Hi, next job for the rental fleet: a four-wheeled autonomous delivery robot for closed sites such as campuses, depots and holiday parks. It drives taught routes and carries 18 kg of small goods, including a 280 x 250 mm crate. People load it standing up, so the loading edge has to be below 1 m. Renters won't look after it: it'll hit kerbs, back into walls and get leaned on. It must take 250 N sideways at its very top without bending or tipping. We'll need 100 a year.

It has to do 6 km/h for 6 hours, then recharge within 8. It must climb 15 degree ramps fully loaded and park on them facing either way. It should fit 1 m gates, turn round in one go on a 6 m road, and keep 100 mm of ground clearance when loaded. Keep it under 1.6 m long, 1.5 m high and 160 kg, with nothing over 25 kg to lift by hand in service. It needs to see all round from above 1 m. Anyone must be able to stop it, at the robot or from a distance, and one failed contact mustn't defeat that. It lives outdoors from -25 to +55 C, with the electrics to IP65.

It runs on 24 V like the rest of the fleet and uses our existing dock: 48 V, 1 kW, with two sprung poles 90 mm apart across the robot, pressing upward and working 130 to 170 mm above the ground. Expect parking errors of 25 mm sideways and 50 mm lengthways. We're a sheet-metal and machining shop. Nobody here lays up fibre laminate, and we can't look after many big moulds.

**Design reasoning**

**What the ramp and the kerb ask**

I work with 140 kg for the robot and 18 kg of load. A 15 degree ramp then needs 158 x 9.81 x sin 15 x 0.2 m = 80 N m at 400 mm wheels, and about 90 N m with rolling drag. Laden, each front wheel carries about 385 N. I design for a 3 g bump, a skid at a friction of 0.8, and the robot stalled against a 100 mm kerb.

**Which wheels steer, and where the batteries lie**

Skid steering needs no linkage, but turning on the spot makes every tyre slip. About three quarters of the friction then acts lengthways, which takes 0.8 x 775 x 0.75 x 0.2 = 93 N m per side against 25 N m rated, and it tears up lawns. A frame jointed in the middle would put its pivot 360 mm behind the front axle, inside the front battery. So the front wheels steer and the rear wheels drive.

One 24 V battery of this capacity would weigh 40 kg, too much to lift. Two 12.8 V, 200 Ah blocks weigh 20 kg each. Side by side in their heating jackets they need 436 mm. With the tub's walls, that leaves just over 20 mm to each tyre, and a straight tub that wide would take up the room of the dampers and of the steered tyres. They therefore lie end to end against the rear wall, where they load the driven and braked axle.

The basket stands on the front roof. The rear roof stays clear for the satellite antennas.

**A folded tub and a mast people lean on**

The frame is a U of 4 mm 5052 aluminium, 280 mm wide and 1110 mm long, laser-cut and folded. Flat ribs, bulkheads and hangers are welded to it, and the whole is then anodised. The same tub in 2 mm steel would weigh 1.46 times as much.

The mast is a 95 x 3 tube standing on a 12 mm bridge plate between the tub's walls. A push of 250 N, 743 mm above the bridge, gives 186 N m. Half goes each way through the 94 mm of plate beside the cable hole: 93,000 / 2,256 = 41 MPa. A 6 mm plate would see 165 MPa, close to yield.

**Four wheels on uneven ground**

The rear wheels share one welded S355 swing frame, which carries the whole transaxle, so the half shafts need no joints. The price is a heavy unsprung axle. As this frame cannot roll, each front wheel has its own pair of equal arms and follows the ground.

The front damper stands 105 mm out on a 175 mm arm. Its 6 mm spring gives about 20 N/mm, or 7 N/mm at the wheel. A full basket puts 90 N on each front wheel and lowers the front by 13 mm. At full bump the spring holds up 970 x 0.6 = 582 N against some 330 N of sprung load, so the buffers are reached at about 1.75 g.

The arms are milled from 6061 and the knuckles from steel. A bump and a skid together bend the 42CrMo4 stub axle with 3 x 385 x 0.0475 + 0.8 x 385 x 0.2 = 116 N m: 116,000 / 785 = 148 MPa at its 20 mm seat. Welded forks never come out exact, so each fork for a pivot pin is made 4 mm wider than the pin. A flanged bush slides in one plate, and the pin's screw draws it home.

**Driving and holding**

A bought 500 W transaxle, 40:1 from 3200 rpm, turns the wheels at 80 rpm, which is 6 km/h. It gives 50 N m rated and 140 N m peak. The ramp's 90 N m is therefore a short-term load.

The 6 N m motor brake holds 240 N m at the axle. A lock on the differential engages with it, so on a gentler slope one gripping wheel can hold the robot. While driving, the differential is open.

**Steering that gives way**

The free front wheels roll round their kingpins, so at a standstill only the contact patches scrub, at a mean radius of about 35 mm: 2 x 0.8 x 385 x 0.035 = 22 N m. The worm gearmotor is rated at 30. It turns a crank with two tie rods. At 32 degrees of crank the inner wheel stands at 25 degrees and the outer at 19.5, so the robot turns about a point 1.8 m from its centreline. A clutch slips at 60 N m when a kerb hits back.

Stalled on a kerb, the drive pushes with 140 / 0.2 = 700 N. A folded 3 mm guard protects the steering and the inner ends of the front arms from low obstacles.

**Skin and head**

Laminate is ruled out, and an injection mould for a body this size is too much tool for this volume. One rotation-moulded PA6 shell, 4 mm thick, serves front and rear when turned round, so one mould makes all 200 a year. The front ones are then drilled for a stop button. The shells' 8 mm holes for M6 screws leave 1 mm for swelling, 0.5% of the 200 mm from the middle. Wet PA6 can swell by more, so their size has to be worked out.

Panels and bumpers are vacuum-formed ASA, and both panels come from one tool. The head drum and mast boot are injection-moulded ASA, with side holes drilled afterwards. The more intricate head pieces are printed in PA12. Sponge rings squeezed by a third seal the head. The basket is welded wire, zinc-plated.

**Power, stopping and cables**

Each battery has a 100 A fuse. A keyed isolator and a fuse box follow. Two nickel-plated copper plates, 150 mm above the ground, feed a 34 A charger. The heating jackets let the cells charge in frost.

The two stop buttons and the radio stop each break two channels, each with its own relay. The front button's contacts sit in series with the radio stop's. The relay contacts sit in series and cut steering and traction, and the spring-applied brake closes.

Under the decks, most power cables run on the left and most signals on the right. The motor cable is clipped to the rear wall and hangs in a loop for the axle's travel.

Batteries, transaxle, gearmotor, dampers, ball joints, wheels, cameras and computer are bought.

**Building and servicing**

Weld and anodise the frame, then hang the rear axle and pin in the front corners, which are built on the bench. Steering, charging contacts, batteries, mast and equipped decks follow, then shells, guard, head, basket and wheels. The shell screws lie inboard of the tyres, so a shell comes off with the wheels on. To change the rear battery, remove the rear shell, the deck and the battery's clamps, and lift it out. The front one then slides back from under the mast, but its clamp screws lie behind the front shell, so the basket, its posts and that shell must come off too.

**Check against the brief**

- Size: met, 1420 x 780 x 1320 mm. At full lock the tyres reach a width of about 890 mm, still inside a 1 m gate.
- Mass under 160 kg: to be weighed. I aimed at 125 kg, but the pieces add up to about 140.
- Lifts under 25 kg: met, 20.3 kg for a battery with its jacket.
- Load: the basket floor is about 323 x 281 mm inside and its rim is 871 mm high, so crate and loading edge are met. The deck under its posts has still to be worked out for 18 kg in a 3 g bump.
- Speed: met on the level, 6 km/h.
- Running time: met in mild weather. Motor at its rated 26 A plus about 5 A for electronics gives 200 / 31 = 6.5 h. In frost the jackets' 5 A leave 200 / 36 = 5.6 h at that load, and holding the front brakes open takes more in any weather; level ground takes only about 10 of the rated 50 N m, but this is to be tested.
- Recharge: met in mild weather. With the electronics left on, 200 / (34 - 5) = 6.9 h, which leaves 1.1 h for the final taper. In frost the heating jackets take up to 5 A more, and 200 / 24 = 8.3 h would miss. In the dock the motion board therefore keeps the 12 V supply off until the batteries reach 29 V, or until the key is turned off and on. About 1 A is still drawn, which gives 200 / (34 - 5 - 1) = 7.1 h plus the taper, to be tested.
- Climbing 15 degrees: met on torque for short ramps. How long the motor stands it is to be tested.
- Parking on 15 degrees: not met in the wet, to be tested in the dry. Laden and nose down, the rear tyres need a friction of about 0.78, because the load sits over the unbraked front axle. A wet ramp may not give that. The front wheels need spring-applied brakes too, sized to hold their share and fit to drag on the way down, where the rear tyres alone could slide as well: with all four braked, tan 15 = 0.27 is enough. They must open before it steers at a standstill, since locked tyres would scrub at about 70 mm from the kingpins and ask 2 x 0.8 x 385 x 0.07 = 43 N m of the 30 N m gearmotor.
- Turning: met, about 4.7 m over the outermost points.
- Clearance: met, 140 mm empty and about 125 mm laden, under the guard.
- 250 N at the top: met for strength, with 41 MPa in the bridge plate against a yield of about 190, not yet for tipping: the push gives 330 N m, and 140 kg on half the track resists with 436. But the rear axle cannot roll, so one rear wheel lifts at about 250 N m, and from there the robot leans on its front springs. An anti-roll bar must limit that lean; its stiffness has to be worked out, and it costs the front wheels some freedom on rough ground.
- Kerbs and walls: not shown. A 100 mm kerb passes under the guard and meets the front tyres, so the front arms as well as the guard must be worked out for the 700 N, and the rear for backing into a wall at 6 km/h, 0.5 x 158 x 1.67² = 220 J.
- View: height met, the lowest head camera is at 1172 mm. All-round cover is to be tested: to either side of ahead, neighbouring cameras stand 90 degrees apart, so their lenses see 120 degrees and overlap by 30. Whether the windows' rims leave that view free must be seen on the first robot.
- Dock: contact met. The 70 x 140 mm plates, 150 mm up, reach 35 and 70 mm from their middles, past the errors of 25 and 50. But nose first, the laden guard would press the poles to 125 mm, below their 130. The buyer must say whether they go that low; if not, the robot has to back in.
- Stopping: two channels are provided, to be tested. With a button at the rear alone, someone in front would have to reach round or use the radio stop. A second one therefore sits on the slope above the front panel, about 690 mm up, and breaks both channels too. Both relays work one contactor: if it welds, only the brake stops the robot, with 240 N m against the motor's 140. That case must be tested, and a second contactor added if it fails.
- IP65 and -25 to +55 C: to be tested. Most bought units outside the head and control box are sealed, but the heating jackets and battery terminals have no rating yet, and the assembled head, the control box and the temperature range still need proof. The shells only keep off rain and spray.

Other weak spots, still open: the buffers are reached at about 1.75 g, so their blow on the damper mounts at 3 g must be worked out, and one spinning rear wheel can stop a climb, so the differential lock needs a switch apart from the brake's. At full bump and full lock the tyre passes the shell by an estimated 5 mm, to be checked on the first robot.

The model that follows has neither the front brakes nor the anti-roll bar. Still to do:

1. Add the front brakes and the anti-roll bar, and test them. The release waits for both.
2. Test the front stop button, and a recharge in frost. The release waits for these too.
3. Settle the other points left open above, also before release.

design.py (build123d, millimetres) builds the pieces and their assembly, and ends with product, the parts list, where each made piece names the folder of its shop programs. Its other words: bodies: what moves as one, the first standing still; joins: how the copies of a body hold; joints: a tree, each at 0 in the pose drawn; stops: copies that meet at the end of a range; loops: pins that close a linkage; couples: gears, screws, belts and cables; rolls: how it runs on the floor; springs: their two ends; cables: drawn only; order: each copy with the way it comes from, and how far; show: about six seconds of the product at work; along: threaded on before the wire is fixed; carries: the load of its use; yearly: how many are made in a year; spec: the ratings, loads, sizes and flows of such a product; drives: what moves each axis; tools: tool points with their payload; unit: two parts of one bought reducer or screw. Part 1 of 4:

FILE: design.py
"""Four-wheeled outdoor courier robot. The front is toward -y, the front axle at y = 0, the robot's left at +x."""
import contextlib
import functools
import math

from build123d import *


# ---- Layout
WHEELBASE, TRACK, AXLE_Z, CLEARANCE = 720, 635, 200, 140
MAST_Y = WHEELBASE / 2
SIDES = (1, -1)
UP, DOWN, AHEAD, BACK, LEFT, RIGHT = (0, 0, 1), (0, 0, -1), (0, -1, 0), (0, 1, 0), (1, 0, 0), (-1, 0, 0)
TURNED_ROUND = Pos(0, WHEELBASE, 0) * Rot(0, 0, 180)  # takes what is at the front to the rear
ENDS = (Location(), TURNED_ROUND)
ON_FLOOR = (Align.CENTER, Align.CENTER, Align.MIN)

# ---- Wheels
TYRE_D, TYRE_W, KNOB_H, KNOB_ROWS = 2 * AXLE_Z, 145, 8, 36
RIM_D, RIM_SEAT_D, RIM_W, RIM_WALL, SPOKES = 206, 190, 124, 4, 5
RIM_FACE, RIM_BOSS_D, RIM_BOSS_T, RIM_BORE, RIM_PILOT, WHEEL_PCD = 30, 86, 22, 44, 52, 66  # the face that bears on the hub, from the tyre's middle

# ---- Body shell: one moulding serves front and rear. A facet is (a point on it, its turn from ahead toward the side, its tilt upward).
SHELL_WALL, SHELL_R, HEM_R = 4, 12, 7
BODY_FACETS = [
    ((371, 0, 590), 90, -4),  # flank
    ((371, 0, 591), 90, 55),  # shoulder
    ((248, -252, 576), 32, -20),  # cheek
    ((0, -350, 570), 0, -25),  # nose
    ((0, -350, 660), 0, 0),  # brow
    ((100, -350, 660), 19, 0),
    ((0, -350, 660), 0, 44),  # forehead
    ((100, -350, 660), 19, 46),
    ((0, -290, 722), 0, 90),  # roof
    ((0, -160, 722), 180, 82),
    ((110, -215, 722), 90, 79),
    ((110, 100, 684), 130, 78),
    ((369, 140, 590), 151, 3),  # waist
    ((369, 140, 590), 151, 55),
    ((0, 280, 590), 180, 0),
    ((0, 280, 590), 180, 55),
    ((0, 0, 280), 0, -90),
]
# The cheeks stand proud of the band that carries the panel; a bevel leads down to it.
CHEEK_RISE, BAND_FACETS = 5, [((248, -252, 576), 212, 20), ((180, -324, 644), 212, 40), ((237, -275, 614), 203, 29), ((265, -222, 531), 202, 22)]
SKIRT_FACETS = [
    ((390, 0, 476), 90, 0),  # lip of the wheel arch
    ((390, 0, 476), 90, 26),  # flare
    ((390, -86, 476), 70, 13),
    ((390, 86, 476), 109, 17),
    ((263, -202, 455), 25, 13),  # lower cheek
    ((387, 181, 376), 153, 15),  # lower waist
    ((0, -285, 400), 0, 0),
    ((0, 285, 400), 180, 0),
    ((0, 0, 560), 0, 90),
    ((0, 0, 290), 0, -90),
]
ARCH_Z, ARCH_HALF = 450, 68
HEM = [(-400, 326), (-222, 330), (-150, 386), (-112, 408), (-ARCH_HALF, ARCH_Z), (ARCH_HALF, ARCH_Z), (160, 370), (215, 360), (400, 400)]  # the lower edge from the side: y, z
NOSE_OPENING = [(204, 630), (247, 580), (252, 476), (258, 280)]  # x, z of one half
FLOOR_OPENING = [(236, -262), (236, -228), (358, -170), (370, -ARCH_HALF - 6), (148, -ARCH_HALF - 6), (148, ARCH_HALF + 6), (370, ARCH_HALF + 6), (364, 160), (140, 274), (140, 310)]
WAIST_OPENING = (148, 582)  # half width, top
ROOF_HOLES, ROOF_HOLE_D = (-75, 85), 25
NUT_X, NUT_Y, NUT_PLATE, NUT_SPAN, SHELL_HOLE = 200, 48, (20, 10), (150, 350), 8  # the holes leave the nylon room to swell
SHELL_SCREWS = [(NUT_X, way * NUT_Y) for way in SIDES]  # inboard of the tyres, so that a shell lifts off with the wheels on
LINER_T, LINER = 2, [(148, -108), (226, -108), (226, -213), (366, -147), (383, -99), (383, 104), (364, 162), (148, 272)]

# ---- Sensor panel and bumper
PANEL_WALL, SEAL_T, SEAL_LAP, SEAL_SHOWS = 3, 3, 12, 6
PANEL_BACK = SHELL_WALL + SEAL_T
PANEL_HEM = [(252, 478), (97, 413)]
EYE_Y, EYE_Z, EYES = -331, 571, [(-57, 45, 40), (0, 38, 35), (57, 45, 40)]  # x, width, height
LAMP_Z, LAMP_XS, LAMP_OPENING = 556, (119, 167, 215), (40, 32)
SCOOP_FACETS = [((0, EYE_Y, EYE_Z), 180, 0), ((84, EYE_Y, EYE_Z), 148, 0), ((0, EYE_Y, 600), 180, 30), ((0, -420, 600), 0, 0), ((0, 0, 500), 0, -90)]
CHANNEL_FACETS = [((170, -278, LAMP_Z), 212, 20), ((170, -286, 576), 208, 50), ((170, -268, 535), 210, -8), ((239, -235, LAMP_Z), 184, 17), ((40, 0, 0), -90, 0), ((0, -420, 0), 0, 0)]
CHIN_FACETS = [((0, -312, 432), 0, 14), ((0, -312, 432), 0, -48), ((90, -312, 432), 34, -8), ((150, -285, 505), 30, 32), ((237, -224, 495), 72, 0), ((0, -120, 400), 180, 0)]
BUMPER_FACETS = [((0, -291, 390), 0, -28), ((0, -291, 400), 0, 0), ((240, -245, 390), 21, 16), ((240, -245, 390), 21, -12), ((240, -232, 332), 17, -42), ((254, -220, 400), 58, 7), ((0, -120, 400), 180, 0)]
BUMPER_OUTLINE = [(97, 406), (250, 470), (255, 334), (236, 308), (205, 299), (138, 299), (122, 307)]
BUMPER_NOTCH = [((0, -252, 338), 180, 38), ((0, -252, 338), 180, 70), ((100, -252, 338), 130, 32), ((0, -400, 300), 0, 0), ((0, 0, 250), 0, -90)]
BUMPER_BAND = [((240, -241, 390), 201, -16), ((175, -261, 420), 190, -38), ((40, 0, 0), -90, 0)]  # a step along each upper edge
SONARS, SONAR_D = [((70, -291, 377), 0), ((222, -255, 383), 30)], 20  # face, turn
FOREHEAD, ROOF_FACET, CHANNEL_FLOOR = BODY_FACETS[6], BODY_FACETS[9], CHANNEL_FACETS[0]
PANE_T, EYE_PANE, LAMP_PANE = 2, (51, 46, 14), (55, 42, 9)  # width, height, corner
STOP_HOLE = 22.4  # the 22 mm cut-out of IEC 60947-5-1

# ---- Guard, from the side along the middle of its sheet: y, z
GUARD_T, GUARD_HALF, GUARD_FOOT_HALF, GUARD_BACK = 3, 165, 192, -99
GUARD_LINE = [(-156, 236.5), (-187, 236.5), (-197, 212), (-127, CLEARANCE + GUARD_T / 2), (-98, CLEARANCE + GUARD_T / 2)]
GUARD_SCREW_X, GUARD_SCREW_ZS, HANGER_Y = 185, (205, 227), GUARD_BACK + GUARD_T

# ---- Frame
TUB_T, TUB_R, TUB_HALF, TUB_Z, TUB_TOP, TUB_FRONT = 4, 5, 140, 320, 548, -195
TUB_IN, TUB_FLOOR = TUB_HALF - TUB_T, TUB_Z + TUB_T
PLATE_T, SHEET_T, SHEET_R = 6, 3, 4
BATTERY, BATTERY_Z, BATTERY_PLAY, JACKET_T, JACKET_ZS = (194, 384, 210), TUB_FLOOR + 10, 2, 12, (36, 204)
BATTERY_PITCH, BATTERY_TOP, REAR_WALL = BATTERY[1] + 2 * JACKET_T + BATTERY_PLAY, BATTERY_Z + BATTERY[2], WHEELBASE - TUB_FRONT - TUB_T
# The batteries lie against the rear wall, to load the braked axle. The rear one lifts out; the front one slides back from under the mast.
BATTERY_YS, BAY_FRONT = [REAR_WALL - BATTERY_PLAY / 2 - k * BATTERY_PITCH for k in (1.5, 0.5)], REAR_WALL - BATTERY_PLAY - 2 * BATTERY_PITCH
CRADLE_YS, CLAMP_YS, CLAMP_SCREW_Z, DRAINS = (160, 420, 580, 840), (150, 250, 600, 770), 518, [(0, -120), (100, 120), (0, 500), (-100, 810)]
TERMINAL_X, TERMINAL_Y, TERMINAL_H, COVER_END, FUSE_END = 70, 168, 2, 30, 70  # from a battery's middle; the ends are from the terminal
ISOLATOR_Z, ISOLATOR_BACK, ISOLATOR_SCREW, EARTH_AT, SPLITTER_Z = 440, (52, 22), 26, (873, 505), 420
CLIP_XS, CLIP_Z = {12: 68, 6: 111}, 350  # the screws of the cable clips, by the cable's diameter
EDGE_STRIP = (2 * TUB_IN - 4, 1.5, 8)  # length, wall and legs of the strip on the front wall's edge, where the steering and sonar cables cross it
DECK_UNDER, DECK_HEM, DECK_SCREW_Z, DECK_SCREW_YS = 572, 524, 536, (-160, 45, 200)
DECK_Z, DECK_GAP, DECK_SEAL_T = DECK_UNDER + SHEET_T, 4, 6
BRIDGE_Z, BRIDGE_T, BRIDGE_HALF, RAIL, RAIL_SCREW_YS = 565, 12, 77, (20, 170, 30), (-60, 0, 60)
SHELF_END, SHELF_HALF, SHELF_Z, GUSSET_IN, SPLASH_T = 232, 58, ARCH_Z - PLATE_T, 30, 2
BUMPER_SCREW, STAY_AT, BUFFER = (110, -172), (100, -185), (20, 15)
CLINCH_HOLE, WASHER_T = {5: 6.4, 6: 8.7, 10: 14}, {5: 1, 6: 1.6, 8: 1.6, 10: 2}

# ---- Front suspension and steering
PIVOT_X, ARM_LENGTH, ARM_RISE, ARM_T, ARM_IN, ARM_OUT = 80, 175, 47, 25, GUSSET_IN + 0.05, 50
KING_X, ARM_ZS = PIVOT_X + ARM_LENGTH, (AXLE_Z - ARM_RISE, AXLE_Z + ARM_RISE)
PIN_D, PIN_SCREW, PIN_TAP, BUSH_D, BUSH_LENGTH, BUSH_FLANGE = 14, 8, 20, 18, 20, 2.8
RELIEF, STUB_END, STUB_SOCKET, AXLE_WASHER = 3, 27, (8, 8), (17, 28, 2.5)  # the undercut behind a thread, the length of a threaded end; ISO 7092
# Each welded fork is wider than its pin: a flanged bush slides in one of its plates, and the pin's screw draws it home.
TAKE_UP_D, TAKE_UP_FLANGE, TAKE_UP_PLAY = 16, 2, 2
FORK_SLACK, BULKHEAD_IN = TAKE_UP_FLANGE + TAKE_UP_PLAY, ARM_OUT + 3
TAKE_UP_LENGTH, FRONT_BULKHEAD_IN = FORK_SLACK + PLATE_T + 1, BULKHEAD_IN + FORK_SLACK
BALL_D, STUD_FACE, STUD_END, NECK_END, SHANK_FACE, SHANK_END = 18, 17, 33, 16, 25, 45  # from the ball's centre
ROD_SHANK, ARM_BALL, ARM_SOCKET, ARM_STUD = 10, 22, 32, 12
NOSE_R, NOSE_STEP, NOSE_TOP, LIP_D, LIP_Z = 23, 32, 8, 27, 5  # the arm's nose, from the ball's centre: its lip takes the wheel's load off the socket
KNUCKLE_IN, KNUCKLE_OUT, KNUCKLE_HALF, STEER_ARM, STEER_ARM_T = 15, 25, 18, (22, -62), 14
CRANK_Y, CRANK_BALL, CRANK_T, STEER_RANGE, STEER_SHAFT, STEER_BOLT_R = 143, (16, 50), 20, 32, 20, 32
CRANK_Z = AXLE_Z - STEER_ARM_T / 2
TIE_Z, STEER_SHELF_Z, STEER_SHELF_T, CRANK_KEY, CRANK_KEY_SEAT = CRANK_Z - STUD_FACE, 224, 10, (6, 6, 18), STEER_SHAFT / 2 - 3.5
# The linkage lies behind the axle, with the crank pointing ahead: the inner wheel turns 25 degrees and the outer 19.5, as Ackermann's rule asks.
CRANK_PLACE = Pos(0, CRANK_Y, 0) * Rot(0, 0, 180)
TIE_ENDS = (Vector(CRANK_BALL[0], CRANK_Y - CRANK_BALL[1], TIE_Z), Vector(KING_X + STEER_ARM[0], -STEER_ARM[1], TIE_Z))
DAMPER_LENGTH, DAMPER_D, BUMP, REBOUND, EYE_W, SPRING_SEAT = 262, 32, 21, 25, 24, 66
FRONT_DAMPER_LENGTH = DAMPER_LENGTH + 6  # drawn further out than the rear one: the basket's load and braking both fall on the front
SPRING_D, SPRING_FITTED = 48, 150
FRONT_SPRING, REAR_SPRING = (6, 9, 172), (6, 12, 178)  # wire, active coils, free length: as fitted they push with 435 and 415 N
DAMPER_FOOT_X, DAMPER_LEAN, COLLAR = 185, 17, (SPRING_D + 2, 8)
DAMPER_TOP = Vector(DAMPER_FOOT_X - DAMPER_LEAN, 0, ARM_ZS[0] + math.sqrt(FRONT_DAMPER_LENGTH**2 - DAMPER_LEAN**2))
EYE_BORE, EYE_BUSH, SPACER_D, LONG_SPACER = 14, (16, 25), 18, 40
HUB_D, HUB_WAIST, HUB_FACE = 84, 64, TRACK / 2 + RIM_FACE
HUB_BEARING, AXLE_BEARING, SEAL_W = (20, 47, 14), (25, 52, 15), 7  # 6204 and 6205, sealed, with C3 play: bore, outside, width
RING_GRIP = 0.03  # by which a seat in aluminium is tighter than its bearing (N7); a third of it is left at 55 C
STUB_X, HUB_BACK, INNER_BEARING_X = KING_X + KNUCKLE_OUT, 284, 292

# ---- Rear axle
CASE_HALF, SHIM_T, SPIGOT_D, SPIGOT_IN, SPIGOT_RING = 200, 1, 40, 9, (36, 2)  # the transaxle over its flanges; the housings' spigots go into its registers
SWING_Y, CROSS_TUBE_Y, SWING_IN, SWING_SIDE, PIVOT_TUBE, CROSS_TUBE = 400, 520, 124, CASE_HALF + SHIM_T, (25, 4), (40, 2.5)
REAR_DAMPER_X, REAR_DAMPER_FOOT = TUB_HALF + GUSSET_IN, (615, 175)
REAR_DAMPER_TOP = Vector(REAR_DAMPER_X, WHEELBASE, REAR_DAMPER_FOOT[1] + math.sqrt(DAMPER_LENGTH**2 - (WHEELBASE - REAR_DAMPER_FOOT[0]) ** 2))
AXLE_BOLT, AXLE_BEARING_X, HOUSING_FLANGE, HOUSING_END, HUB_NOSE = 28, 271, 10, 298, 35
CLIP_GROOVE = (55, 2.15)  # DIN 472 for a 52 bore
HUB_KEYWAY, CRANK_KEYWAY = (8, AXLE_BEARING[0] / 2 + 3.3), (6, STEER_SHAFT / 2 + 2.8)  # ISO 773: width, and depth from the axis
COUNTER_Y, MOTOR_Y, CASE_X, MOTOR_END, BRAKE_END, FINAL_RATIO, RATIO = 61, 115, (-70, 10), 140, 172, 6.25, 40  # y from the axle
LOCK_D, LOCK_END = 80, 46

# ---- Charging contacts, just above the ground clearance, where the dock's sprung pins reach them
CONTACT_X, CONTACT_SIZE, CONTACT_Y, CONTACT_Z, CONTACT_STUD, CARRIER_T, CARRIER_SCREW = 45, (70, 140), 290, CLEARANCE + 10, 55, 10, (118, 45)
CARRIER_TOP, LEG_X, LEG_SCREW_X, LEAD_HOLES = CONTACT_Z + SHEET_T + CARRIER_T, 100, 84, [(116, 204), (116, 184)]

# ---- Mast and head; the head's heights are from the mast's top
MAST_D, MAST_WALL, MAST_TOP, MAST_PLATE_T, MAST_FLANGE_D, MAST_PCD, HEAD_PCD = 95, 3, 1200, 8, 150, 126, 66
MAST_FOOT = BRIDGE_Z + BRIDGE_T
DRAFT, FIT_DRAFT, GLUE = math.tan(math.radians(1)), math.tan(math.radians(0.6)), 0.1
COLLAR_R, COLLAR_IN, BOOT_R, BOOT_STEP, BOOT_TOP, BOOT_SCREW_Z = 52, 47.9, 78.7, (69, 651), 691, 672
HEAD_WALL, DRUM_R, DRUM_TOP, BRIM_R, BRIM_TOP, CAP_TOP = 3, 76, 82, 126, 101, 120
SLEEVE_FOOT, DRUM_NECK, DRUM_KNEE, DRUM_FLOOR, STEREO_CABLE = -83, -12, 8, 3.5, (30, -56)
STEREO_Z, STEREO_FRONT, STEREO_BASE, FACE_PLATE = -28, -100, 114, (158, 46)
POD_ROWS = [(STEREO_FRONT, 178, 64, 30), (-92, 197, 86, 38), (-74, 208, 104, 42), (-40, 176, 104, 40), (0, 132, 104, 32), (22, 100, 100, 26)]  # y, width, height, corner
DRUM_EYES, DRUM_EYE_Z, DRUM_EYE_D, BEACON_TURN, BEACON_Z = (0, 135, 180, 225), 50, 29, 57, 61
GASKET_T, GASKET_GAP, CAP_GASKET_R = 3, 2, 104  # the sponge rings are squeezed by a third
FACE_WALL, FACE_LEDGE = 2 * HEAD_WALL + GASKET_GAP, 4  # the stereo housing's front, and the ledge in it for the face plate's gasket
BULLET, BULLET_FLAT, DRUM_EYE_R, SIDE_EYE = (14, 26), 6, 69, (114, 85)  # a camera's diameter, length and flat; where those in the drum and at the sides look out
CLAMP_RS, CLAMP_BOSS, WINDOW_SINK, STEREO_SCREW_X, STEREO_DEPTH = (57, 94), 10, 1, 62, 22  # the screws on the cameras' flats, in carrier and brim
HUB_BODY, HUB_FLANGE, HUB_PORT_R, HUB_PORT_H = (52, 20), (78, 2), 18, 6
CARRIER_POST_R, CAP_SCREW_R = 46, 113
POD_Y, POD_Z, POD_R, POD_HALF, POD_BACK, POD_SCREW = 62, 850, 52, 95, 102, 46

# ---- Basket
POST_FLATS, POST_TAP = (21, 10), 22
POST_D, BAR, TRAY_Z, TRAY_T, TRAY_SIZE, BASKET_Y = 24, (206, 25, 10), 751, 1.5, (338, 296, 17), -7.5
WIRE_D, WIRE_R, RIM_WIRE_D, WIRE_LEAN, WIRE_FOOT, WIRE_PITCH, WIRE_COUNT = 2.5, 5, 5, 5.5, (163, 142), (26, 27), (13, 11)
HOOP_ZS, BASKET_TOP, TRAY_SCREW_X = (777, 813, 851), 868, 91

# ---- Bought units on the decks: size, middle, and their sockets on top
UNITS = {
    "Video computer": ((200, 104, 58), (0, 5), range(-84, 85, 21)),
    "Charger": ((200, 64, 36), (0, 140), (40, 75)),
    "Router": ((70, 50, 28), (-75, -105), (-24, -8, 8, 24)),
    "Radio stop receiver": ((70, 50, 28), (75, -105), (0, 18)),
    "Traction controller": ((130, 90, 40), (-55, 845), range(-48, 49, 24)),
    "Contactor": ((56, 46, 52), (90, 868), (-17, 0, 17)),
    "Fuse box": ((84, 44, 34), (78, 810), range(-32, 33, 16)),
}
SPLITTERS = {"Lamp splitter": ((100, 24, 16), (0, -232), range(-42, 43, 14)), "Sonar splitter": ((80, 24, 16), (0, 0), range(-30, 31, 15))}
FRONT_GROMMETS, REAR_GROMMETS, GROMMET_HOLE = [(0, -125), (-60, 215), (60, 215)], [(-36, 495), (36, 495), (20, 765), (-70, 765)], 36
BOX, BOX_Y, BOX_Z, BOX_FOOT, BOX_SCREW = (244, 130, 46), 625, DECK_Z + 12, (110, 75), (115, 58)
BOARD, BOARD_T, BOARD_X, BOARD_HOLE, BOARD_Z, PORT_XS, PORT_Z = (100, 90), 1.6, 54, (45, 40), 14, (-90, -54, -18, 18, 54, 90), 31
PLUG_XS, PLUG_Y, PLUG_H, LINK_X = {1: (-83, -54, -21, 22, 70, 74), -1: (-85, -50, -22, 24, 54, 84)}, 36.5, 5, 12  # the boards' sockets, behind each port of the box
LINK_PITCH = 3.96  # JST VH
BAR_Z, BAR_FRONT, BAR_CORNER, BAR_TURN, BAR_POSTS = DECK_UNDER + 20, -290, 80, 32, [(126, -182), (45, -150)]
CAMERA_SCREW, PEG_X, PEG_D, PORT_H = -4, 10, 3, 14  # a peg beside its screw clocks each camera and lamp


# ================================================================ helpers
def facing(turn, tilt):
    """The direction that is turned so far from ahead toward the left side, and tilted so far upward."""
    turn, tilt = math.radians(turn), math.radians(tilt)
    return Vector(math.sin(turn) * math.cos(tilt), -math.cos(turn) * math.cos(tilt), math.sin(tilt))


def facet_plane(facet, side=1):
    (x, y, z), turn, tilt = facet
    return Plane((side * x, y, z), z_dir=facing(side * turn, tilt))


def on_facet(facet, x, z, inset=0):
    """The plane of a front facet, set in by inset, with its origin at x, z and its x axis level."""
    normal = facing(*facet[1:])
    at = Vector(facet[0]) - normal * inset
    y = at.Y - (normal.X * (x - at.X) + normal.Z * (z - at.Z)) / normal.Y
    return Plane((x, y, z), x_dir=facing(facet[1] + 90, 0), z_dir=normal)


def faceted(facets, inset=0, radius=0, sides=SIDES):
    """A block cut down to its facets on both sides, set in by inset, with its creases rounded."""
    with BuildPart() as body:
        with Locations((0, 0, 500)):
            Box(900, 900, 700)
        for facet in facets:
            for side in sides if facet[1] % 180 else sides[:1]:
                split(bisect_by=facet_plane(facet, side).offset(-inset - radius), keep=Keep.BOTTOM)
        if radius:
            offset(amount=radius)
    return body.part


def both_halves(half):
    return [*half, *[(-x, z) for x, z in half[::-1]]]


def outline(corners, radius=0, grow=0):
    """A polygon, grown by so much, with all its corners rounded."""
    area = sum(a[0] * b[1] - a[1] * b[0] for a, b in zip(corners, [*corners[1:], corners[0]]))
    with BuildSketch() as shape:
        Polygon(*(corners if area > 0 else corners[::-1]), align=None)
        if grow:
            offset(amount=grow, kind=Kind.INTERSECTION)
        if radius:
            fillet(shape.vertices(), radius)
    return shape.sketch


def prism(sketch, plane, start, end):
    """The sketch on that plane, drawn out from start to end along the plane's normal."""
    with BuildPart() as body:
        with BuildSketch(plane.offset(start)):
            add(sketch)
        extrude(amount=end - start, dir=plane.z_dir)
    return body.part


def turned(profile):
    """A body of revolution about z through (radius, z) corners; a third number rounds that corner."""
    with BuildPart() as body:
        with BuildSketch(Plane.XZ) as section:
            add(outline([corner[:2] for corner in profile]))
            for r, z, blend in (corner for corner in profile if len(corner) == 3):
                fillet(section.vertices().sort_by_distance((r, z))[0], blend)
        revolve(axis=Axis.Z)
    return body.part


def stepped(*steps, bore=0, chamfer_size=0):
    """A round piece along z from (diameter, from, to) steps."""
    with BuildPart() as body:
        for d, start, end in steps:
            with Locations((0, 0, (start + end) / 2)):
                Cylinder(d / 2, abs(end - start))
        if chamfer_size:
            rings = body.edges().filter_by(GeomType.CIRCLE).group_by(Axis.Z)
            chamfer(rings[0] + rings[-1], chamfer_size)
        if bore:
            Cylinder(bore / 2, 2000, mode=Mode.SUBTRACT)
    return body.part


def toward(at, way, x_way=None):
    """The place at a point whose z axis points that way."""
    return Location(Plane(at, x_dir=x_way, z_dir=way))


def drilled(d, depth, *places):
    """What a drill takes away: so deep, against the z axis of each place."""
    return [place * Solid.make_cylinder(d / 2, depth, Plane.XY.offset(-depth)) for place in places]


def rounds(*circles):
    """A sketch of (x, y, diameter) circles."""
    with BuildSketch() as shape:
        for x, y, d in circles:
            with Locations((x, y)):
                Circle(d / 2)
    return shape.sketch


def plate(corners, radius, thickness, holes=(), windows=None):
    """A flat piece on z = 0, with (x, y, diameter) holes."""
    with BuildPart() as body:
        with BuildSketch():
            add(outline(corners, radius))
            if holes:
                add(rounds(*holes), mode=Mode.SUBTRACT)
            if windows:
                add(windows, mode=Mode.SUBTRACT)
        extrude(amount=thickness)
    return body.part


def oblong(x0, x1, y0, y1):
    return [(x0, y0), (x1, y0), (x1, y1), (x0, y1)]


def strip(corners, thickness, radius):
    """The section of a folded sheet: corners along its middle, and the inner radius of its bends."""
    points = [Vector(*c) for c in corners]
    ways = [(b - a).normalized() for a, b in zip(points, points[1:])]
    lefts = [Vector(-w.Y, w.X) for w in ways]
    mitres = [(a + b) * (thickness / 2 / (1 + a.dot(b))) for a, b in zip([lefts[0], *lefts], [*lefts, lefts[-1]])]
    with BuildSketch() as section:
        add(outline([(p.X, p.Y) for p in [*(p + m for p, m in zip(points, mitres)), *[p - m for p, m in zip(points, mitres)][::-1]]]))
        for point, mitre, a, b in zip(points[1:], mitres[1:], ways, ways[1:]):
            inward = mitre * math.copysign(1, a.cross(b).Z)
            fillet(section.vertices().sort_by_distance(point + inward)[0], radius)
            fillet(section.vertices().sort_by_distance(point - inward)[0], radius + thickness)
    return section.sketch


def channel(half, web, hem, thickness, radius, y0, y1):
    """A U along y: its outer half width, the height of its web's middle and of its edges."""
    x = half - thickness / 2
    return prism(strip([(-x, hem), (-x, web), (x, web), (x, hem)], thickness, radius), Plane.XZ, -y1, -y0)


def flange(start, end, reach, thickness, radius):
    """A square flange on the straight edge of a sheet, from start to end of its middle plane, folded to the right of that line; it rises by reach, or drops."""
    along = Vector(end) - Vector(start)
    plane = Plane(start, x_dir=along.cross(Vector(UP)), z_dir=-along)
    out = radius + thickness / 2
    return prism(strip([(-1, 0), (out, 0), (out, reach)], thickness, radius), plane, -along.length, 0)


# ================================================================ skin
def under_hem(grow):
    with BuildSketch() as profile:
        add(outline([*HEM, (400, 200), (-400, 200)], 20))
        if grow:
            offset(amount=grow)
    return prism(profile.sketch, Plane.YZ, -400, 400)


@functools.cache
def shell_body(inset):
    """The closed body of a shell: its outside at 0, the room in it at SHELL_WALL."""
    at, turn, tilt = BODY_FACETS[2]
    proud = [*BODY_FACETS[:2], (Vector(at) + facing(turn, tilt) * CHEEK_RISE, turn, tilt), *BODY_FACETS[3:]]
    bands = [faceted(BAND_FACETS, -inset, sides=(side,)) for side in SIDES]
    with BuildPart() as body:
        add(faceted(SKIRT_FACETS, inset, SHELL_R - inset))
        add(under_hem(inset), mode=Mode.SUBTRACT)
        fillet(body.edges(Select.NEW), HEM_R - inset)
        add(faceted(proud, inset, SHELL_R - inset) - bands - under_hem(inset + HEM_R))
    return body.part


def nose_opening(grow=0):
    return outline(both_halves(NOSE_OPENING), 24 + grow, grow)


def floor_opening():
    return outline(both_halves(FLOOR_OPENING), 8)


def waist_opening():
    return outline(both_halves([WAIST_OPENING, (WAIST_OPENING[0], 300)]), 10)


def make_body_shell():
    with BuildPart() as shell:
        add(shell_body(0))
        add(shell_body(SHELL_WALL), mode=Mode.SUBTRACT)
        add(prism(nose_opening(), Plane.XZ, 170, 400), mode=Mode.SUBTRACT)
        add(prism(waist_opening(), Plane.XZ, -400, -200), mode=Mode.SUBTRACT)
        add(prism(floor_opening(), Plane.XY, 250, 500) & under_hem(SHELL_WALL + 1), mode=Mode.SUBTRACT)
        with Locations(*[(0, y, 710) for y in ROOF_HOLES]):
            Cylinder(ROOF_HOLE_D / 2, 80, mode=Mode.SUBTRACT)
        with Locations(*[(side * x, y, ARCH_Z) for x, y in SHELL_SCREWS for side in SIDES]):
            Cylinder(SHELL_HOLE / 2, 12, mode=Mode.SUBTRACT)
    return shell.part


FRONT_STOP = on_facet(FOREHEAD, 0, 691).location  # in the middle of the slope, where the button stays behind the nose


def make_front_shell():
    # from the same mould, drilled for the front stop button
    with BuildPart() as shell:
        add(make_body_shell())
        with Locations(FRONT_STOP):
            Cylinder(STOP_HOLE / 2, 3 * SHELL_WALL, mode=Mode.SUBTRACT)
    return shell.part


def sheet_face(core):
    """The solid behind the face of a sheet that is formed over that core."""
    with BuildPart() as body:
        add(core)
        offset(amount=PANEL_WALL)
    return body.part


@functools.cache
def panel_core():
    """The solid that the sensor panel is formed over."""
    with BuildPart() as body:
        add(faceted(BODY_FACETS[2:6] + [((0, -120, 0), 180, 0)], PANEL_BACK + PANEL_WALL))
        add(faceted(CHIN_FACETS, PANEL_WALL))
        add(faceted(SCOOP_FACETS, -PANEL_WALL), mode=Mode.SUBTRACT)
        add([faceted(CHANNEL_FACETS, -PANEL_WALL, sides=(side,)) for side in SIDES], mode=Mode.SUBTRACT)
        add(prism(outline(oblong(-285, 285, 395, 660)), Plane.XZ, 172, 400), mode=Mode.INTERSECT)
        fillet(body.edges().filter_by_position(Axis.X, -284, 284).filter_by_position(Axis.Y, -400, -173).filter_by_position(Axis.Z, 396, 659), PANEL_WALL + 1)
    return body.part


def panel_outline():
    (x0, z0), (x1, z1) = NOSE_OPENING[:2]
    return outline(both_halves([(x0 + 5, z0 + SEAL_LAP), (x1 + SEAL_LAP, z1 + 5), (PANEL_HEM[0][0] + SEAL_LAP, PANEL_HEM[0][1] + 5), PANEL_HEM[1]]), 14)


def panel_windows():
    with BuildSketch() as windows:
        for x, w, h in EYES:
            with Locations((x, EYE_Z)):
                RectangleRounded(w, h, 11)
        with Locations(*[(side * x, LAMP_Z) for x in LAMP_XS for side in SIDES]):
            RectangleRounded(*LAMP_OPENING, 11)
    return windows.sketch


def make_sensor_panel(openings=panel_windows):
    with BuildPart() as panel:
        add(sheet_face(panel_core()))
        add(panel_core(), mode=Mode.SUBTRACT)
        add(prism(panel_outline(), Plane.XZ, 180, 400), mode=Mode.INTERSECT)
        add(prism(openings(), Plane.XZ, 150, 400), mode=Mode.SUBTRACT)
    return panel.part


def stop_opening():
    return rounds((0, EYE_Z, STOP_HOLE))


def make_rear_panel():
    # from the sensor panel's tool, with the stop button's hole in place of the windows
    return make_sensor_panel(stop_opening)


def make_pane(width, height, corner):
    with BuildPart() as pane:
        with BuildSketch():
            RectangleRounded(width, height, corner)
        extrude(amount=-PANE_T)
    return pane.part


def make_eye_window():
    return make_pane(*EYE_PANE)


def make_lamp_window():
    return make_pane(*LAMP_PANE)


def lamp_window_plane(x, side):
    at, turn, tilt = CHANNEL_FLOOR
    return on_facet(((side * at[0], *at[1:]), side * (turn - 180), -tilt), side * x, LAMP_Z, PANEL_WALL)


def make_nut_plate():
    # it carries the shell's ledge out over the tyre; elastic glue keeps it on the liner until its screw clamps it
    width, thickness = NUT_PLATE
    return plate(oblong(*NUT_SPAN, -width / 2, width / 2), 4, thickness, [(NUT_X, 0, 6)])


def make_arch_liner():
    # it lies on the shell's ledge, with a bead of sealant along the wall, and keeps the tyre's spray off the decks and windows
    return plate(LINER, 4, LINER_T, [(x, y, SHELL_HOLE) for x, y in SHELL_SCREWS])


def panel_seal():
    # bonding tape, laid round the panel's rim: it seals by sticking, not by being squeezed
    lower = [(x, z - SEAL_SHOWS) for x, z in PANEL_HEM]
    (x0, z0), (x1, z1) = NOSE_OPENING[:2]
    with BuildSketch() as ring:
        add(outline(both_halves([(x0 + 4, z0 + SEAL_LAP - 2), (x1 + SEAL_LAP - 2, z1 + 4), (lower[0][0] + SEAL_LAP - 2, lower[0][1] + 10), *lower]), 3))
        add(nose_opening(-SEAL_SHOWS) & panel_outline(), mode=Mode.SUBTRACT)
    with BuildPart() as seal:
        add(faceted(BODY_FACETS, SHELL_WALL, SHELL_R - SHELL_WALL))
        add(faceted(BODY_FACETS[2:6], PANEL_BACK), mode=Mode.SUBTRACT)
        add(prism(ring.sketch, Plane.XZ, 170, 400), mode=Mode.INTERSECT)
    return seal.part


def sonar_planes():
    return [Plane((side * x, y, z), z_dir=facing(side * turn, 0)) for (x, y, z), turn in SONARS for side in SIDES]


def sonar_boss(flank):
    top = SONAR_D / 2 + 5
    with BuildPart() as boss:
        Cone(top + 22 * math.tan(math.radians(flank)), top, 22, align=(Align.CENTER, Align.CENTER, Align.MAX))
        fillet(boss.edges().sort_by(Axis.Z)[-1], PANEL_WALL)
    return boss.part


@functools.cache
def bumper_core():
    """The solid that the bumper is formed over."""
    with BuildPart() as body:
        add(faceted(BUMPER_FACETS, PANEL_WALL))
        add(faceted(BUMPER_NOTCH, -PANEL_WALL), mode=Mode.SUBTRACT)
        add([faceted(BUMPER_BAND, -PANEL_WALL, sides=(side,)) for side in SIDES], mode=Mode.SUBTRACT)
        add([plane.offset(-PANEL_WALL) * sonar_boss(flank) for plane, flank in zip(sonar_planes(), (25, 25, 42, 42))])
        add(prism(outline(oblong(-290, 290, 270, 500)), Plane.XZ, 160, 400), mode=Mode.INTERSECT)
    return body.part


def bumper_outline():
    return outline(both_halves(BUMPER_OUTLINE), 9)


def make_bumper():
    with BuildPart() as bumper:
        add(sheet_face(bumper_core()))
        add(bumper_core(), mode=Mode.SUBTRACT)
        add(prism(bumper_outline(), Plane.XZ, 170, 400), mode=Mode.INTERSECT)
        with Locations(*sonar_planes()):
            Cylinder(SONAR_D / 2, 4 * PANEL_WALL, mode=Mode.SUBTRACT)
    return bumper.part


def bumper_bracket_line():
    """From the tub's floor to the inside of the bumper, along the middle of the sheet: y, z."""
    seat = [on_facet(BUMPER_FACETS[0], 0, z, PANEL_WALL + SHEET_T / 2).origin for z in (354, 380)]
    return [(-150, TUB_Z - SHEET_T / 2), (-214, TUB_Z - SHEET_T / 2), *[(p.Y, p.Z) for p in seat]]


def make_bumper_bracket():
    (x, y), (knee, heel) = BUMPER_SCREW, (Vector(0, *corner) for corner in bumper_bracket_line()[1:3])
    with BuildPart() as bracket:
        add(prism(strip(bumper_bracket_line(), SHEET_T, SHEET_R), Plane.YZ, -x - 14, x + 14))
        add(prism(outline(both_halves([(x + 14, -150), (x + 14, -189), (72, -196), (72, -300)])), Plane.XY, 300, 400), mode=Mode.INTERSECT)
        with Locations(*[toward(knee + (heel - knee) * 0.6 + Vector(side * 60, 0, 0), heel - knee, LEFT) for side in SIDES]):
            Box(40, 100, 100, align=ON_FLOOR, mode=Mode.SUBTRACT)  # the tongue passes between the sonars
        with Locations(*[(side * x, y, TUB_Z) for side in SIDES]):
            Hole(3.3)
    return bracket.part


def make_guard():
    foot = GUARD_LINE[3][0] + 4
    with BuildPart() as guard:
        add(prism(strip(GUARD_LINE, GUARD_T, SHEET_R), Plane.YZ, -GUARD_HALF, GUARD_HALF))
        add(prism(outline(both_halves([(GUARD_HALF + 12, foot), (GUARD_FOOT_HALF, GUARD_LINE[4][0])]), 3), Plane.XY, CLEARANCE, CLEARANCE + GUARD_T))
    return guard.part


def make_left_guard_cheek():
    (_, top), (front, _), (nose, knee), (foot, _) = GUARD_LINE[:4]
    top, low, bend = top + GUARD_T / 2, GUARD_SCREW_ZS[0] - 11, GUARD_BACK - GUARD_T - SHEET_R
    x, y = GUARD_HALF + GUARD_T / 2, GUARD_BACK - GUARD_T / 2
    with BuildPart() as cheek:
        add(prism(outline([(front - 1, top), (nose - 2, knee), (foot - 3, CLEARANCE + GUARD_T), (bend - 4, CLEARANCE + GUARD_T), (bend - 4, top)]), Plane.YZ, GUARD_HALF, GUARD_HALF + GUARD_T))
        add(prism(strip([(x, bend - 5), (x, y), (GUARD_SCREW_X + 10, y)], GUARD_T, SHEET_R), Plane.XY, low, top))
        fillet(cheek.edges().filter_by(Axis.Y).group_by(Axis.X)[-1], 7)
        add(drilled(6.6, GUARD_T, *[toward((GUARD_SCREW_X, GUARD_BACK, z), BACK) for z in GUARD_SCREW_ZS]), mode=Mode.SUBTRACT)
    return cheek.part


def make_guard_plate():
    # its toe is left off, where the steered wheel passes
    x, (low, high) = GUARD_SCREW_X, GUARD_SCREW_ZS
    return plate([(x - 14, low - 13), (x + 16, low - 13), (x + 16, high + 19), (x + 8, high + 27), (x - 14, high + 27)], 2, GUARD_T, [(x, z, 6.6) for z in GUARD_SCREW_ZS])


def make_right_guard_cheek():
    with BuildPart() as cheek:
        add(make_left_guard_cheek())
        mirror(about=Plane.YZ, mode=Mode.REPLACE)
    return cheek.part


# ================================================================ wheels (z is the axis, outward)
def tyre():
    base, half, bead = TYRE_D / 2 - KNOB_H, TYRE_W / 2, RIM_W / 2 - RIM_WALL
    with BuildPart() as body:
        with BuildSketch(Plane.XZ) as section:
            with BuildLine():
                Polyline((RIM_D / 2 + 1, -bead), (RIM_SEAT_D / 2, -bead), (RIM_SEAT_D / 2, bead), (RIM_D / 2 + 1, bead))
                ThreePointArc((RIM_D / 2 + 1, bead), (145, half), (base - 14, half - 10))
                ThreePointArc((base - 14, half - 10), (base, 0), (base - 14, 10 - half))
                ThreePointArc((base - 14, 10 - half), (145, -half), (RIM_D / 2 + 1, -bead))
            make_face()
        revolve(axis=Axis.Z)
        # knobs: place across the tread, stagger, length, width, lean and skew
        for across, stagger, length, width, lean, skew in ((0, 0, 19, 20, 0, 0), (27, 0.5, 19, 22, 11, 20), (-27, 0.5, 19, 22, -11, -20), (55, 0, 20, 26, 27, 0), (-55, 0, 20, 26, -27, 0)):
            top = TYRE_D / 2 - 0.3 - across**2 / 290
            with PolarLocations(0, KNOB_ROWS, 360 / KNOB_ROWS * stagger):
                with Locations(Pos(top, 0, across) * Rot(0, -lean, 0) * Rot(skew, 0, 0)):
                    Box(KNOB_H + 6, length, width, align=(Align.MAX, Align.CENTER, Align.CENTER))
    return body.part


def rim():
    seat, half = RIM_SEAT_D / 2, RIM_W / 2
    with BuildPart() as body:
        flange = [(seat - RIM_WALL, half - 10), (seat + 1, half), (RIM_D / 2, half), (RIM_D / 2, half - RIM_WALL), (seat, half - RIM_WALL)]
        add(turned([*flange, *[(r, -z) for r, z in flange[::-1]]]))
        add(turned([(0, RIM_FACE), (seat - 1, RIM_FACE), (seat - 1, RIM_FACE + 3), (RIM_BOSS_D / 2 + 1, RIM_FACE + 3), (RIM_BOSS_D / 2, RIM_FACE + RIM_BOSS_T - 2), (RIM_BOSS_D / 2 - 2, RIM_FACE + RIM_BOSS_T), (0, RIM_FACE + RIM_BOSS_T)]))
        with BuildSketch(Plane.XY.offset(RIM_FACE + 3)):
            with PolarLocations(0, SPOKES, 180 / SPOKES):
                Polygon((30, -13), (seat - 2, -10), (seat - 2, 10), (30, 13), align=None)
        extrude(amount=RIM_BOSS_T - 6, taper=10)
        with Locations((0, 0, RIM_FACE + RIM_BOSS_T)):
            Hole(RIM_BORE / 2)
            with PolarLocations(WHEEL_PCD / 2, SPOKES):
                CounterBoreHole(4.5, 7, 9)
        with Locations((0, 0, RIM_FACE)):
            Cylinder(RIM_PILOT / 2 + 0.1, 8, mode=Mode.SUBTRACT)
        add(stepped((RIM_BORE + 2, RIM_FACE + RIM_BOSS_T - 9, RIM_FACE + RIM_BOSS_T - 5)), mode=Mode.SUBTRACT)  # groove for the cap
    return body.part


def hub_cap():
    r = RIM_BORE / 2
    return turned([(0, 4.5), (r - 3, 4.5), (r + 1, 1), (r + 1, 0), (r, 0), (r, -5), (r + 0.4, -5.4), (r - 0.4, -8), (r - 1.2, -8), (r - 1.2, 0), (r - 4, 3), (0, 3)])


# ================================================================ frame
def both_ends(ys):
    return [*ys, *[WHEELBASE - y for y in ys]]


def wall_places(x, ys, z):
    """Places on both sides of the robot at that half width, looking outward."""
    return [toward((side * x, y, z), (side, 0, 0)) for side in SIDES for y in ys]


def floor_screws():
    """Where the bumper brackets and the contact legs are screwed under the tub."""
    return [(side * BUMPER_SCREW[0], y) for y in both_ends(BUMPER_SCREW[1:]) for side in SIDES] + [(side * LEG_SCREW_X, CONTACT_Y + way * CARRIER_SCREW[1]) for way in SIDES for side in SIDES]


WALL_NUTS = [(5, both_ends(DECK_SCREW_YS), DECK_SCREW_Z), (10, [WHEELBASE], REAR_DAMPER_TOP.Z)]
ISOLATOR_PLACE, EARTH_PLACE = toward((TUB_HALF, MAST_Y, ISOLATOR_Z), LEFT, UP), toward((-TUB_HALF, *EARTH_AT), RIGHT)
ISOLATOR_SCREWS = [(a * ISOLATOR_SCREW, b * ISOLATOR_SCREW) for a in SIDES for b in SIDES]
CONTACT_STUDS = [(side * CONTACT_X, way * CONTACT_STUD) for side in SIDES for way in SIDES]
RAIL_X = TUB_IN - RAIL[0] / 2
RAIL_SCREWS = [(side * RAIL_X, y) for side in SIDES for y in RAIL_SCREW_YS]


def make_frame_tub():
    with BuildPart() as tub:
        add(channel(TUB_HALF, TUB_Z + TUB_T / 2, TUB_TOP, TUB_T, TUB_R, TUB_FRONT, WHEELBASE - TUB_FRONT))
        for d, ys, z in WALL_NUTS:
            add(drilled(CLINCH_HOLE[d], TUB_T, *wall_places(TUB_HALF, ys, z)), mode=Mode.SUBTRACT)
        with BuildSketch(Plane.YZ):
            with Locations(*[(y, CLAMP_SCREW_Z) for y in CLAMP_YS]):
                SlotCenterToCenter(6, 5.5, rotation=90)  # the battery clamps are pressed down, then screwed
        extrude(amount=TUB_HALF, both=True, mode=Mode.SUBTRACT)
        add(drilled(ISOLATOR_BACK[0] + 1, TUB_T, ISOLATOR_PLACE) + drilled(6, TUB_T, EARTH_PLACE), mode=Mode.SUBTRACT)
        add(drilled(CLINCH_HOLE[5], TUB_T, *[ISOLATOR_PLACE * Pos(at) for at in ISOLATOR_SCREWS]), mode=Mode.SUBTRACT)
        for d, points in ((CLINCH_HOLE[6], floor_screws()), (14, LEAD_HOLES), (10, DRAINS)):
            add(drilled(d, TUB_T, *[Pos(x, y, TUB_FLOOR) for x, y in points]), mode=Mode.SUBTRACT)
    return tub.part


def wall_outline():
    return both_halves([(TUB_IN - 8, 0), (TUB_IN, 8), (TUB_IN, BATTERY_TOP - TUB_FLOOR)])


def make_cross_wall():
    clips = [(side * x, CLIP_Z) for x in CLIP_XS.values() for side in SIDES]
    screws = [(x, SPLITTER_Z) for x, _ in unit_screws("Sonar splitter")]
    return plate(wall_outline(), 2, TUB_T, [(x, z - TUB_FLOOR, CLINCH_HOLE[5]) for x, z in clips + screws])


def make_battery_stop():
    with BuildSketch() as windows:
        with Locations(*[(side * 62, 112) for side in SIDES]):
            RectangleRounded(90, 160, 20)
    return plate(wall_outline(), 2, TUB_T, windows=windows.sketch)


def make_battery_cradle():
    # a rib of the tub: its arms lead the jacket in, and its foot the case
    seat, case, jacket = BATTERY_Z - TUB_FLOOR, BATTERY[0] / 2 + BATTERY_PLAY, BATTERY[0] / 2 + JACKET_T + BATTERY_PLAY + 1
    return plate(both_halves([(TUB_IN - 8, 0), (TUB_IN, 8), (TUB_IN, 156), (TUB_IN - 10, 156), (jacket, 100), (jacket, 42), (case + 6, 42), (case, 26), (case, seat)]), 0, TUB_T)


def make_bulkhead(pin_hole=PIN_SCREW + 0.4):
    pins = [(side * PIVOT_X, z, pin_hole) for side in SIDES for z in ARM_ZS]
    return plate(both_halves([(PIVOT_X + 20, CLEARANCE), (PIVOT_X + 20, ARM_ZS[1] + 25), (125, TUB_Z - 8), (125, TUB_Z)]), 3, PLATE_T, pins + [(side * 36, AXLE_Z - 10, 36) for side in SIDES])


def make_front_bulkhead():
    return make_bulkhead(TAKE_UP_D)


def make_bulkhead_web():
    return plate(oblong(-FRONT_BULKHEAD_IN, BULKHEAD_IN, CLEARANCE + 12, TUB_Z), 2, PLATE_T, [(0, 230, 50)])


def steer_screws():
    return [(STEER_BOLT_R, 0), (-STEER_BOLT_R, 0), (0, STEER_BOLT_R)]


def make_steering_shelf():
    # the gearmotor's shaft slides into the slot from behind
    return plate(both_halves([(58, CRANK_Y - BULKHEAD_IN - PLATE_T), (46, -18), (14, -18), (14, 14)]), 3, STEER_SHELF_T, [(x, y, 6.6) for x, y in steer_screws()])


def make_steering_stop():
    # a fork round the crank, whose flanks meet it one degree past its range
    root, flank = CRANK_Y - BULKHEAD_IN - PLATE_T, CRANK_BALL[0] + 13
    mouth = [Vector(x, y).rotate(Axis.Z, -turn) for x, y, turn in ((flank, 36, STEER_RANGE + 1), (flank, 69, STEER_RANGE + 1), (0, 74, 19))]
    return plate(both_halves([(90, root), (82, 12), *[(p.X, p.Y) for p in mouth]]), 3, PLATE_T)


def make_shell_shelf():
    # it ends short of the tyre, which rises past it
    return plate(oblong(TUB_HALF, SHELF_END, -SHELF_HALF, SHELF_HALF), 2, PLATE_T, [(x, y, 7) for x, y in SHELL_SCREWS])


def make_splash_plate():
    # it closes the wheel arch where the liner must pass the camera bar
    return plate([(TUB_HALF, 4 - SHELF_HALF), (SHELF_END, 4 - SHELF_HALF), (SHELF_END, -202), (160, -239), (TUB_HALF, -239)], 2, SPLASH_T)


def make_shelf_gusset(hole=10.5):
    return plate([(TUB_HALF, SHELF_Z), (216, SHELF_Z), (216, SHELF_Z - 10), (184, 396), (TUB_HALF, 396)], 2, PLATE_T, [(DAMPER_TOP.X, DAMPER_TOP.Z, hole)])


SPACER_HOLE = SPACER_D + 0.3  # a long spacer slides in it, so that a damper's bolt bends no plate


def make_damper_gusset():
    return make_shelf_gusset(SPACER_HOLE)


def make_damper_lug():
    return plate(both_halves([(GUSSET_IN, SHELF_Z), (GUSSET_IN, SHELF_Z - 20), (16, 394)]), 2, PLATE_T, [(0, REAR_DAMPER_TOP.Z, SPACER_HOLE)])


def make_guard_hanger():
    x = GUARD_SCREW_X
    return plate([(TUB_HALF, 390), (TUB_HALF + 18, 390), (x + 10, 245), (x + 10, 193), (x - 18, 193), (x - 18, 262), (TUB_HALF, 325)], 3, PLATE_T, [(x, z, CLINCH_HOLE[6]) for z in GUARD_SCREW_ZS])


def make_guard_stay():
    # takes a knock on the guard from the hangers to the bulkhead
    x, y = GUARD_SCREW_X, HANGER_Y + PLATE_T
    return plate(both_halves([(PIVOT_X + 20, -FRONT_BULKHEAD_IN - PLATE_T), (x - 9, y + 12), (x - 9, y), (x - 26, y), (120, y - 14)]), 1, PLATE_T)


def make_swing_hanger(pin_hole=PIN_SCREW + 0.4):
    return plate(both_halves([(22, AXLE_Z - 20), (50, TUB_Z), (50, TUB_Z + 60)]), 8, PLATE_T, [(0, AXLE_Z, pin_hole)])


def make_right_swing_hanger():
    return make_swing_hanger(TAKE_UP_D)


def make_hanger_brace():
    return plate(both_halves([(TUB_HALF, TUB_Z), (TUB_HALF, 236), (110, 236), (70, 280)]), 2, PLATE_T)


def make_battery_clamp():
    with BuildPart() as clamp:
        add(channel(TUB_IN, BATTERY_TOP + SHEET_T / 2, CLAMP_SCREW_Z - 14, SHEET_T, SHEET_R, -20, 20))
        add(drilled(CLINCH_HOLE[5], SHEET_T, *wall_places(TUB_IN, [0], CLAMP_SCREW_Z)), mode=Mode.SUBTRACT)
    return clamp.part


def unit_screws(name):
    (length, _, _), (x, y), _ = (UNITS | SPLITTERS)[name]
    return [(x + side * (length / 2 + 7), y) for side in SIDES]


FRONT_UNITS, REAR_UNITS = [[name for name in UNITS if (UNITS[name][1][1] > MAST_Y) == rear] for rear in (False, True)]
BOX_FEET = [(side * BOX_FOOT[0], BOX_Y + way * BOX_FOOT[1]) for side in SIDES for way in SIDES]
BAR_SCREWS = [(side * x, y) for x, y in BAR_POSTS for side in SIDES]
FRONT_STAYS, REAR_STAYS = [[(side * STAY_AT[0], y) for side in SIDES] for y in both_ends(STAY_AT[1:])]
STAY_LENGTH = ROOF_FACET[0][2] - SHELL_WALL + 1 - BUFFER[1] - DECK_Z


def tapped_hexagon(length, d, deep):
    """Hexagon bar, 16 across flats, with a tapped hole in each end."""
    with BuildPart() as bar:
        with BuildSketch():
            RegularPolygon(8, 6, major_radius=False)
        extrude(amount=length)
        add(drilled(d, deep, Pos(0, 0, length), Rot(180, 0, 0)), mode=Mode.SUBTRACT)
    return bar.part


def make_roof_stay():
    # its buffer presses under the shell's roof
    return tapped_hexagon(STAY_LENGTH, 6, 18)


def deck(y0, y1, screw_ys, holes):
    with BuildPart() as lid:
        add(channel(TUB_HALF + SHEET_T, DECK_UNDER + SHEET_T / 2, DECK_HEM, SHEET_T, SHEET_R, y0, y1))
        add(drilled(5.5, SHEET_T, *wall_places(TUB_HALF + SHEET_T, screw_ys, DECK_SCREW_Z)), mode=Mode.SUBTRACT)
        add(prism(rounds(*holes), Plane.XY, DECK_UNDER, DECK_Z), mode=Mode.SUBTRACT)
    return lid.part


def make_front_deck():
    holes = [(x, y, CLINCH_HOLE[5]) for name in FRONT_UNITS for x, y in unit_screws(name)] + [(x, y, 7.1) for x, y in BAR_SCREWS] + [(x, y, 6) for x, y in FRONT_STAYS]
    return deck(TUB_FRONT, MAST_Y - BRIDGE_HALF - DECK_GAP, DECK_SCREW_YS, holes + [(0, y, 10.5) for y in ROOF_HOLES] + [(x, y, GROMMET_HOLE) for x, y in FRONT_GROMMETS])


def make_post_plate():
    # stiffens the deck under the basket's posts, and holds the bolts that they are screwed onto
    return plate(oblong(-70, 70, ROOF_HOLES[0] - 18, ROOF_HOLES[1] + 18), 6, MAST_PLATE_T, [(0, y, 10) for y in ROOF_HOLES], outline(oblong(-45, 45, ROOF_HOLES[0] + 30, ROOF_HOLES[1] - 30), 15))

def make_rear_deck():
    holes = [(x, y, CLINCH_HOLE[5]) for name in REAR_UNITS for x, y in unit_screws(name)] + [(x, y, 5.5) for x, y in BOX_FEET] + [(x, y, 6) for x, y in REAR_STAYS]
    return deck(MAST_Y + BRIDGE_HALF + DECK_GAP, WHEELBASE - TUB_FRONT, both_ends(DECK_SCREW_YS)[3:], holes + [(x, y, GROMMET_HOLE) for x, y in REAR_GROMMETS])


def circle_of(count, pcd, start=0):
    return [(pcd / 2 * math.cos(a), pcd / 2 * math.sin(a)) for a in (math.radians(start + 360 / count * k) for k in range(count))]


def make_mast_bridge():
    holes = [(0, 0, 60), *[(x, y, 8) for x, y in circle_of(6, MAST_PCD)], *[(x, y, 9) for x, y in RAIL_SCREWS]]
    return plate(oblong(-TUB_HALF - SHEET_T, TUB_HALF + SHEET_T, -BRIDGE_HALF, BRIDGE_HALF), 2, BRIDGE_T, holes)


def make_bridge_rail():
    # welded along the top of a wall, on its inside
    with BuildPart() as rail:
        Box(*RAIL, align=(Align.CENTER, Align.CENTER, Align.MAX))
        with Locations(*[(0, y) for y in RAIL_SCREW_YS]):
            Hole(4)
    return rail.part


def deck_seal():
    # it sticks on the bridge's edge, and the deck's end squeezes it by a third
    return plate(oblong(-TUB_HALF - SHEET_T, TUB_HALF + SHEET_T, -BRIDGE_T / 2, BRIDGE_T / 2), 0, DECK_SEAL_T)


CARRIER_HOLES, CARRIER_HALF = [(side * CARRIER_SCREW[0], way * CARRIER_SCREW[1]) for side in SIDES for way in SIDES], CARRIER_SCREW[0] + 13


def make_contact_carrier():
    # z from its underside
    with BuildPart() as carrier:
        add(plate(oblong(-CARRIER_HALF, CARRIER_HALF, -75, 75), 0, CARRIER_T, [(x, y, 6.6) for x, y in CONTACT_STUDS]))
        with Locations(*[toward((x, y, 0), DOWN) for x, y in CARRIER_HOLES]):
            CounterSinkHole(3.3, 6.72, CARRIER_T, counter_sink_angle=90)
    return carrier.part


def make_contact_leg():
    top, web, foot, half = TUB_Z - SHEET_T / 2, LEG_X + SHEET_T / 2, CARRIER_TOP + SHEET_T / 2, CARRIER_SCREW[1] + 13
    with BuildPart() as leg:
        add(prism(strip([(LEG_SCREW_X - 12, top), (web, top), (web, foot), (CARRIER_HALF, foot)], SHEET_T, SHEET_R), Plane.XZ, -half, half))
        with BuildSketch(Plane.YZ):
            with Locations((0, (top + foot) / 2)):
                RectangleRounded(64, 104, 16)
        extrude(amount=CARRIER_HALF, mode=Mode.SUBTRACT)
        for d, x, z in ((6.6, LEG_SCREW_X, TUB_Z), (CLINCH_HOLE[6], CARRIER_SCREW[0], CARRIER_TOP + SHEET_T)):
            add(drilled(d, SHEET_T, *[Pos(x, way * CARRIER_SCREW[1], z) for way in SIDES]), mode=Mode.SUBTRACT)
    return leg.part


def make_charging_plate():
    w, h = CONTACT_SIZE
    return plate(oblong(-w / 2, w / 2, -h / 2, h / 2), 8, SHEET_T, [(0, way * CONTACT_STUD, 6) for way in SIDES])


def wing(side):
    """The front face of the camera bar's wing: its origin at the corner, x outward along it."""
    return Plane((side * BAR_CORNER, BAR_FRONT, LAMP_Z), x_dir=facing(side * (BAR_TURN + 90), 0), z_dir=facing(side * BAR_TURN, 0))


def lamp_places():
    return [wing(side).location * Pos(round(wing(side).to_local_coords(lamp_window_plane(x, side).origin).X), 0) for x in LAMP_XS for side in SIDES]


def camera_places():
    return [toward((x, BAR_FRONT, EYE_Z), AHEAD, LEFT) for x, _, _ in EYES]


def bar_seats():
    """Where cameras and lamps are screwed to the bar."""
    return [at * Pos(0, CAMERA_SCREW) for at in camera_places()] + lamp_places()


def make_camera_bar():
    back, middle, drop = SHEET_T + SHEET_R, BAR_Z + SHEET_T / 2, LAMP_Z - 18 - BAR_Z
    root, tip = ([wing(side).from_local_coords((s, 0, -back)) + Vector(0, 0, middle - LAMP_Z) for side in SIDES] for s in (8, 158))
    half = BAR_CORNER - 6
    with BuildPart() as bar:
        add(prism(outline(both_halves([(half, BAR_FRONT + back), (half, BAR_FRONT + back + 7), (root[0].X - 2, root[0].Y + 3.2), (root[0].X, root[0].Y), (tip[0].X, tip[0].Y), (tip[0].X - 10, tip[0].Y + 16), (125, -165), (60, -138)])), Plane.XY, BAR_Z, BAR_Z + SHEET_T))
        for start, end in (((-half, BAR_FRONT + back, middle), (half, BAR_FRONT + back, middle)), (root[0], tip[0]), (tip[1], root[1])):
            add(flange(start, end, drop, SHEET_T, SHEET_R))
        add(drilled(5.5, SHEET_T, *bar_seats()) + drilled(PEG_D + 0.2, SHEET_T, *[at * Pos(PEG_X, 0) for at in bar_seats()]), mode=Mode.SUBTRACT)
        for d, points in ((5.5, BAR_SCREWS), (23, FRONT_STAYS), (CLINCH_HOLE[5], unit_screws("Lamp splitter"))):
            add(drilled(d, SHEET_T, *[Pos(x, y, BAR_Z + SHEET_T) for x, y in points]), mode=Mode.SUBTRACT)
    return bar.part
